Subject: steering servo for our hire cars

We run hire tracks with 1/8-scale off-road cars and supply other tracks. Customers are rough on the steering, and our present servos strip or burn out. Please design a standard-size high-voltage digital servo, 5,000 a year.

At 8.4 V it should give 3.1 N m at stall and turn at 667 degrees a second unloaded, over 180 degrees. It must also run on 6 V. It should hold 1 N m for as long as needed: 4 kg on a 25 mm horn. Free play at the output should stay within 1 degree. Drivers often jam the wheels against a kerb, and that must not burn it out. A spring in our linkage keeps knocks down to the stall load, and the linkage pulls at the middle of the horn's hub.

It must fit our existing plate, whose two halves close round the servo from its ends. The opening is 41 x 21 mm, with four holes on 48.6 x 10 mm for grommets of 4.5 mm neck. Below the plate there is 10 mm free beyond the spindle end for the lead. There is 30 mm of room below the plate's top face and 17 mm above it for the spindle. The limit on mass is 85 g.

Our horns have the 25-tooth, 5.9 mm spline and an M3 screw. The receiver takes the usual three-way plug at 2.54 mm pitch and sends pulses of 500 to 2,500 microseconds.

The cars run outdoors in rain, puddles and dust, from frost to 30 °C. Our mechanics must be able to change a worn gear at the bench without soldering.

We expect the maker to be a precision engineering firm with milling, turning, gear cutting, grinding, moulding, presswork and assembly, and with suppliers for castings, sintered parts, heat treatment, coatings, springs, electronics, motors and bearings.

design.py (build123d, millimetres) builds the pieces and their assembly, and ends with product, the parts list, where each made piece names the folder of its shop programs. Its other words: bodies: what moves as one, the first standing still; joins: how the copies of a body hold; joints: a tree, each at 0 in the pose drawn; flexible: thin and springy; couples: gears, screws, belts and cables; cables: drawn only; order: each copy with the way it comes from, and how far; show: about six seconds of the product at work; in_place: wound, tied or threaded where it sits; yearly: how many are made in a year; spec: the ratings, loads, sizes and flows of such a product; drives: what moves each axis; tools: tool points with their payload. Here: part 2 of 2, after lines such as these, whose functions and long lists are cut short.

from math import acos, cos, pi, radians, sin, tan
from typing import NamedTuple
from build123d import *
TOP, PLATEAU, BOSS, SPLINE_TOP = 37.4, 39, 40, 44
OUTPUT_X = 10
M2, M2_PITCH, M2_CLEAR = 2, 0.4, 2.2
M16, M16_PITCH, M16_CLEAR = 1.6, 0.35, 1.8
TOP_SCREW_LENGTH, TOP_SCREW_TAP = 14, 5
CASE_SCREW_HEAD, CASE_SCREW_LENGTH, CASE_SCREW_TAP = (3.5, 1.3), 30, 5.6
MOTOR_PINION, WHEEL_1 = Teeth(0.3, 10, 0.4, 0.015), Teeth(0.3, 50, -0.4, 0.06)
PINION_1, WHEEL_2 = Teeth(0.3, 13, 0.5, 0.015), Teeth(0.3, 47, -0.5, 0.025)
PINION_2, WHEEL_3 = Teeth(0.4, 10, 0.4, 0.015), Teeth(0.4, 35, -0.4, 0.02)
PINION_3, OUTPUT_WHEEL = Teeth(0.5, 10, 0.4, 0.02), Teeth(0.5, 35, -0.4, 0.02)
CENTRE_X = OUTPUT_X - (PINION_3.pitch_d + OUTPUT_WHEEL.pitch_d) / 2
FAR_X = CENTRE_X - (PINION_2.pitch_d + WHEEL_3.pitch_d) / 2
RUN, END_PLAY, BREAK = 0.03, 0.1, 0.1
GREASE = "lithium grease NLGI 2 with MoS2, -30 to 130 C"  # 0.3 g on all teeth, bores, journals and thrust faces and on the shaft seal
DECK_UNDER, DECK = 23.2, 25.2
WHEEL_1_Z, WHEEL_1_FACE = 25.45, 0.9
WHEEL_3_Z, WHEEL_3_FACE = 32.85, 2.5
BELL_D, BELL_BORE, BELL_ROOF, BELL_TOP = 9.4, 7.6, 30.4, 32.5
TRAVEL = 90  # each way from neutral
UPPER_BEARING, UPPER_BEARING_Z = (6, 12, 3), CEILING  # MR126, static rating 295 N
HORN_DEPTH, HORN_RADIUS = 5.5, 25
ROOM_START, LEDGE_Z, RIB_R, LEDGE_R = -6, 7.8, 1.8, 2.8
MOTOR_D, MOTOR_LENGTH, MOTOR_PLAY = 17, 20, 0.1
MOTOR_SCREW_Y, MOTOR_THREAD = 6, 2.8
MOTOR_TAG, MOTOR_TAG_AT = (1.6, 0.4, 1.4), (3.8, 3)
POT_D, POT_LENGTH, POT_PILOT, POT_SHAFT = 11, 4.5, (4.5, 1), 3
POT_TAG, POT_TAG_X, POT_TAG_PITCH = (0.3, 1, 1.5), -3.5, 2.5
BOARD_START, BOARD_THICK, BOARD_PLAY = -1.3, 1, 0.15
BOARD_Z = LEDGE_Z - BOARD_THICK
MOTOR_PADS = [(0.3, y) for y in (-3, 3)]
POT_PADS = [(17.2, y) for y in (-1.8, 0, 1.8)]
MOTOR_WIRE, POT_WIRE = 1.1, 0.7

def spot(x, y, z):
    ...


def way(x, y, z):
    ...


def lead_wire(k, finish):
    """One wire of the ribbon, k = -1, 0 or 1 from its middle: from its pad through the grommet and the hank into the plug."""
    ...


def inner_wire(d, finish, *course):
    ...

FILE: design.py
def motor_wire(k, finish):
    (x, y), low, bend = MOTOR_PADS[k], DECK_UNDER - MOTOR_LENGTH - MOTOR_TAG[2] + BREAK, 3 * MOTOR_WIRE
    return inner_wire(MOTOR_WIRE, finish, ((FAR_X + MOTOR_TAG_AT[0] + MOTOR_TAG[1] / 2, y, low), (1, 0, 0)), ((x - bend, y, low), (1, 0, 0)),
                      ((x, y, low + bend), (0, 0, 1)), ((x, y, BOARD_Z), (0, 0, 1)))


def pot_wire(k, finish):
    """Folded once over the board, so that the board comes out of the case on its wires."""
    (x, y), tag_x, tag_y, bend = POT_PADS[k], OUTPUT_X + POT_TAG_X - POT_TAG[0] / 2, (k - 1) * POT_TAG_PITCH, 3 * POT_WIRE
    high, fold = DECK_UNDER - POT_LENGTH - POT_TAG[2] + POT_WIRE / 2, BOARD_START + 2 * bend
    low = high - 2 * bend
    return inner_wire(POT_WIRE, finish, ((tag_x, tag_y, high), (-1, 0, 0)), ((fold, tag_y, high), (-1, 0, 0)), ((fold - bend, tag_y, high - bend), (0, 0, -1)),
                      ((fold, tag_y, low), (1, 0, 0)), ((x - low + LEDGE_Z, y, low), (1, 0, 0)), ((x, y, LEDGE_Z), (0, 0, -1)))


def made(folder, material, finish):
    return {"folder": folder, "material": material, "finish": finish}


def screw_entry(name, d, pitch, length, finish):
    return {"bought": name, "material": "steel", "finish": finish, "threads": [{"male": True, "d": d, "pitch": pitch, "from": [0, 0, 0], "to": [0, 0, -length]}]}


def shaft(name, x, z, on="case"):
    return {"name": name, "type": "hinge", "on": on, "moves": name, "at": spot(x, 0, z), "axis": UP}


UP, DOWN = way(0, 0, 1), way(0, 0, -1)
MOTOR = "coreless DC motor 17 x 20, shaft 1.5, 8.4 V, 27500 rpm, 27.1 mN m and 9.4 A at stall"
POT = "servo potentiometer 11 mm, 5k linear, 220 deg, slit D shaft 3"
UPPER_BALLS, LOWER_BALLS = "ball bearing MR126, open, greased, 6 x 12 x 3, clearance MC4", "ball bearing 618/6, open, greased, 6 x 13 x 3.5, clearance MC4"
JR_PLUG = "servo plug JR, 3-way, 2.54 pitch, gold contacts, crimped on 22 AWG ribbon"
GEAR_STEEL, CASE_ALLOY, GEAR_ALLOY, BRONZE = "case-hardening steel 16MnCr5", "aluminium 6061-T6", "aluminium 7075-T6", "phosphor bronze"

product = {
    "name": "High-voltage coreless digital servo, 32 kg cm",
    "yearly": 5000,
    "pieces": {
        "Middle case": made("middle_case", CASE_ALLOY, "#b81a22 anodised aluminium"),
        "Gear cover": made("gear_cover", CASE_ALLOY, "#c4c7ca anodised aluminium"),
        "Bottom cover": made("bottom_cover", CASE_ALLOY, "#c4c7ca anodised aluminium"),
        "Output gear": made("output_gear", GEAR_STEEL, "steel"),
        "Pinion 3": made("pinion_3", GEAR_STEEL, "steel"),
        "Wheel 3": made("wheel_3", GEAR_STEEL, "steel"),
        "Pinion 2": made("pinion_2", GEAR_STEEL, "steel"),
        "Wheel 2": made("wheel_2", GEAR_STEEL, "steel"),
        "Pinion 1": made("pinion_1", GEAR_STEEL, "steel"),
        "Wheel 1": made("wheel_1", GEAR_ALLOY, "#6b6558 anodised aluminium"),
        "Motor pinion": made("motor_pinion", "brass C360", "brass"),
        "Deck bush": made("deck_bush", BRONZE, "bronze"),
        "Centre bush": made("centre_bush", BRONZE, "bronze"),
        "Far bush": made("far_bush", "brass C360", "brass"),
        "Grommet": made("grommet", "TPE", "black rubber"),
        "Board": made("board", "FR4", "green plastic"),
        "Insulating pad": made("insulating_pad", "PET", "white plastic"),
        "Label": made("label", "PET", "#e0463c plastic"),  # white film printed red
        "Motor": {"bought": MOTOR, "material": "steel", "finish": "nickel", "grams": 20.8,
                  "threads": [{"male": False, "d": M16, "pitch": M16_PITCH, "from": [0, y, 0], "to": [0, y, -MOTOR_THREAD]} for y in (MOTOR_SCREW_Y, -MOTOR_SCREW_Y)]},
        "Motor rotor": {"bought": MOTOR, "material": "steel", "finish": "steel", "grams": 0.3},  # the shaft alone; the winding's mass is counted with the can
        "Potentiometer": {"bought": POT, "material": "PBT-GF30", "finish": "black plastic", "grams": 0.9},
        "Potentiometer shaft": {"bought": POT, "material": "brass", "finish": "brass", "grams": 0.6},
        "Upper bearing inner ring": {"bought": UPPER_BALLS, "material": "bearing steel", "finish": "ground steel", "grams": 0.65},
        "Upper bearing outer ring": {"bought": UPPER_BALLS, "material": "bearing steel", "finish": "ground steel", "grams": 0.65},
        "Lower bearing inner ring": {"bought": LOWER_BALLS, "material": "bearing steel", "finish": "ground steel", "grams": 0.95},
        "Lower bearing outer ring": {"bought": LOWER_BALLS, "material": "bearing steel", "finish": "ground steel", "grams": 0.95},
        "Far pin": {"bought": "hardened dowel pin 1.5 m6 x 10, steel, ISO 8734", "material": "hardened steel", "finish": "ground steel"},
        "Top screw": screw_entry("socket cap screw M2 x 14, small head", M2, M2_PITCH, TOP_SCREW_LENGTH, "blackened steel"),
        "Case screw": screw_entry("pan head screw M2 x 30, cross recess, JIS B 1111", M2, M2_PITCH, CASE_SCREW_LENGTH, "blackened steel"),
        "Motor screw": {"bought": "ISO7045 M1.6x4"},
        "Potentiometer screw": {"bought": "ISO7045 M1.6x3"},
        # Seals and the grommet's neck are drawn unsqueezed
        "Upper seal": {"bought": "O-ring 35 x 0.5, NBR 70, stretched round the case", "material": "rubber NBR", "finish": "black rubber"},
        "Lower seal": {"bought": "O-ring cord 0.5, NBR 70, 112 long", "material": "rubber NBR", "finish": "black rubber"},
        "Shaft seal": {"bought": "O-ring 6 x 0.5, NBR 70", "material": "rubber NBR", "finish": "black rubber"},
        "Screw seal": {"bought": "O-ring 2 x 0.4, NBR 70", "material": "rubber NBR", "finish": "black rubber"},
        "Plug housing": {"bought": JR_PLUG, "material": "PBT-GF30", "finish": "black plastic", "grams": 0.25},
        "Plug contact": {"bought": JR_PLUG, "material": "phosphor bronze", "finish": "gold", "grams": 0.08},
        "Twist tie": {"bought": "twist tie 2.6 x 50, foil on soft wire", "material": "PET", "finish": "gold", "grams": 0.1, "flexible": True},
    },
    "bodies": {
        "case": ["Middle case-1"],
        "output": ["Output gear-1", "Upper bearing inner ring-1", "Lower bearing outer ring-1", "Potentiometer shaft-1"],
        "gear 3": ["Pinion 3-1", "Wheel 3-1"],
        "gear 2": ["Pinion 2-1", "Wheel 2-1"],
        "gear 1": ["Pinion 1-1", "Wheel 1-1"],
        "rotor": ["Motor rotor-1", "Motor pinion-1"],
    },
    # All screws are set with locking compound, which is not listed as a join
    "joins": [
        *[[f"Pinion {n}-1", f"Wheel {n}-1", "press"] for n in (1, 2, 3)],
        ["Motor pinion-1", "Motor rotor-1", "press"],
        ["Potentiometer shaft-1", "Output gear-1", "press"],  # a light fit: its prongs spring against the socket's sides
        ["Far pin-1", "Middle case-1", "glue"],  # retaining compound, which sets while the closed cover holds the pin square
        ["Deck bush-1", "Middle case-1", "press"],
        ["Centre bush-1", "Gear cover-1", "press"],
        ["Far bush-1", "Gear cover-1", "press"],
        ["Upper bearing outer ring-1", "Gear cover-1", "press"],
        ["Lower bearing outer ring-1", "Output gear-1", "press"],
        ["Board-1", "Middle case-1", "glue"],  # silicone on the ledges, which peels for repair
        ["Insulating pad-1", "Bottom cover-1", "glue"],
        ["Lower seal-1", "Bottom cover-1", "glue"],  # an open cord has no stretch to keep it in its step
        ["Label-1", "Gear cover-1", "glue"],
    ],
    "joints": [{**shaft("output", OUTPUT_X, UPPER_BEARING_Z), "range": [-TRAVEL, TRAVEL]},
               shaft("gear 3", CENTRE_X, WHEEL_3_Z), shaft("gear 2", FAR_X, BELL_TOP), shaft("gear 1", CENTRE_X, WHEEL_1_Z, on="gear 3"), shaft("rotor", FAR_X, DECK_UNDER)],
    # Gear 1 rides on the shaft of gear 3 and turns the same way, so its angle counts from that shaft.
    "couples": [
        {"follows": "gear 3", "drive": "output", "ratio": -OUTPUT_WHEEL.count / PINION_3.count, "between": ["Pinion 3-1", "Output gear-1"]},
        {"follows": "gear 2", "drive": "gear 3", "ratio": -WHEEL_3.count / PINION_2.count, "between": ["Pinion 2-1", "Wheel 3-1"]},
        {"follows": "gear 1", "drive": "gear 2", "ratio": PINION_2.count / WHEEL_3.count - WHEEL_2.count / PINION_1.count, "between": ["Pinion 1-1", "Wheel 2-1"]},
        {"follows": "rotor", "drive": "gear 1", "ratio": -WHEEL_1.count / MOTOR_PINION.count / (1 - PINION_2.count / WHEEL_3.count * PINION_1.count / WHEEL_2.count), "between": ["Motor pinion-1", "Wheel 1-1"]},
    ],
    "drives": [{"joint": "output", "by": ["Motor-1", "Motor rotor-1"], "rated": 1.0, "peak": 3.09, "speed": 667, "brake": False}],
    "tools": [{"on": "Output gear-1", "at": spot(OUTPUT_X + HORN_RADIUS, 0, SPLINE_TOP), "payload_kg": 4}],  # at the end of the user's horn, which is not drawn
    # Rails: 6.0 to 8.4 V from the receiver, which has the battery and its protection, 6.8 A at stall, on the red and brown wires to J1; 3.3 V, 10 mA, from U2 for the controller and the potentiometer.
    # Motor: H-bridge Q1 to Q4, two 24 AWG wires from J2. Potentiometer: three wires from J3, its wiper on U1's converter. Command: orange wire, J1 to U1.
    # It works out the winding's temperature from the current squared and its own sensor. Its limits are flashed with the board; its firmware is not written here
    "cables": [lead_wire(-1, "#6a2a24 plastic"), lead_wire(0, "#e0261f plastic"), lead_wire(1, "#f58a1f plastic"),
               motor_wire(0, "black plastic"), motor_wire(1, "red plastic"),
               pot_wire(0, "black plastic"), pot_wire(1, "white plastic"), pot_wire(2, "red plastic")],
    "order": [
        {"put": ["Middle case-1"]},
        {"put": ["Deck bush-1"], "from": UP, "travel": 12},  # a sizing reamer follows each bush, once it is pressed in
        {"group": "motor", "steps": [{"put": ["Motor-1", "Motor rotor-1"]}, {"put": ["Motor pinion-1"], "from": UP, "travel": 6}]},
        {"put": ["@motor"], "from": DOWN, "travel": 31},
        {"put": ["Motor screw-1", "Motor screw-2"], "from": UP, "travel": 12},
        {"put": ["Potentiometer-1", "Potentiometer shaft-1"], "from": DOWN, "travel": 35},
        {"put": ["Potentiometer screw-1"], "from": DOWN, "travel": 27},
        # The lead comes with its plug; it is threaded through the grommet and soldered before the board goes in, though the plug is listed last
        {"put": ["Board-1"], "from": DOWN, "travel": 10},
        {"put": ["Grommet-1"], "from": DOWN, "travel": 8},
        {"put": ["Far pin-1"], "from": UP, "travel": 12},
        *[{"group": f"gear {n}", "steps": [{"put": [f"Wheel {n}-1"]}, {"put": [f"Pinion {n}-1"], "from": side, "travel": 10}]} for n, side in ((1, UP), (2, UP), (3, DOWN))],
        # Each gear is greased as it goes in. Tower, bearing boss and screw bosses centre gear 1 until the shaft of gear 3 passes through it.
        {"put": ["@gear 1"], "from": UP, "travel": 14, "grease": GREASE},
        {"put": ["@gear 2"], "from": UP, "travel": 14, "grease": GREASE},
        {"group": "output", "steps": [{"put": ["Output gear-1"]}, {"put": ["Lower bearing outer ring-1", "Lower bearing inner ring-1"], "from": DOWN, "travel": 6}]},
        # The potentiometer is first turned to half its resistance, where its friction keeps it. The bearing is on its boss before the socket meets the shaft.
        {"put": ["@output"], "from": UP, "travel": 12, "grease": GREASE},
        {"put": ["@gear 3"], "from": UP, "travel": 22, "grease": GREASE},
        {"put": ["Upper seal-1"], "from": UP, "travel": 20},
        {"group": "gear cover", "steps": [{"put": ["Gear cover-1"]}, {"put": ["Centre bush-1", "Far bush-1", "Shaft seal-1"], "from": DOWN, "travel": 14},
                                          {"put": ["Upper bearing outer ring-1", "Upper bearing inner ring-1"], "from": DOWN, "travel": 14}]},
        {"put": ["@gear cover"], "from": UP, "travel": 20, "grease": GREASE},
        {"group": "bottom cover", "steps": [{"put": ["Bottom cover-1"]}, {"put": ["Insulating pad-1", "Lower seal-1"], "from": UP, "travel": 6}]},
        {"put": ["@bottom cover"], "from": DOWN, "travel": 8},
        {"put": [f"Screw seal-{n}" for n in (1, 2, 3, 4)], "from": DOWN, "travel": 4},
        {"put": [f"Case screw-{n}" for n in (1, 2, 3, 4)], "from": DOWN, "travel": 34},
        {"put": ["Screw seal-5", "Screw seal-6"], "from": UP, "travel": 10},
        {"put": ["Top screw-1", "Top screw-2", "Label-1"], "from": UP, "travel": 22},
        {"put": ["Plug housing-1", "Plug contact-1", "Plug contact-2", "Plug contact-3"], "from": [0, 0, 1], "travel": 20},
        {"put": ["Twist tie-1"], "in_place": "wound"},
    ],
    "show": [{"move": {"output": TRAVEL}, "seconds": 1.2}, {"move": {"output": -TRAVEL}, "seconds": 2}, {"move": {"output": 45}, "seconds": 1.2},
             {"move": {"output": -30}, "seconds": 0.9}, {"move": {"output": 0}, "seconds": 0.7}],
    "spec": {"grams": 86, "volts": 8.4, "watts": 18, "mates": [["Output gear-1", "M3"]],
             "loads": [{"joint": "output", "newton_metres": 3.09},
                       {"on": "Output gear-1", "newtons": 124, "way": way(0, -1, 0), "at": spot(OUTPUT_X, 0, (BOSS + SPLINE_TOP) / 2)}]},  # the horn's side force at stall
}
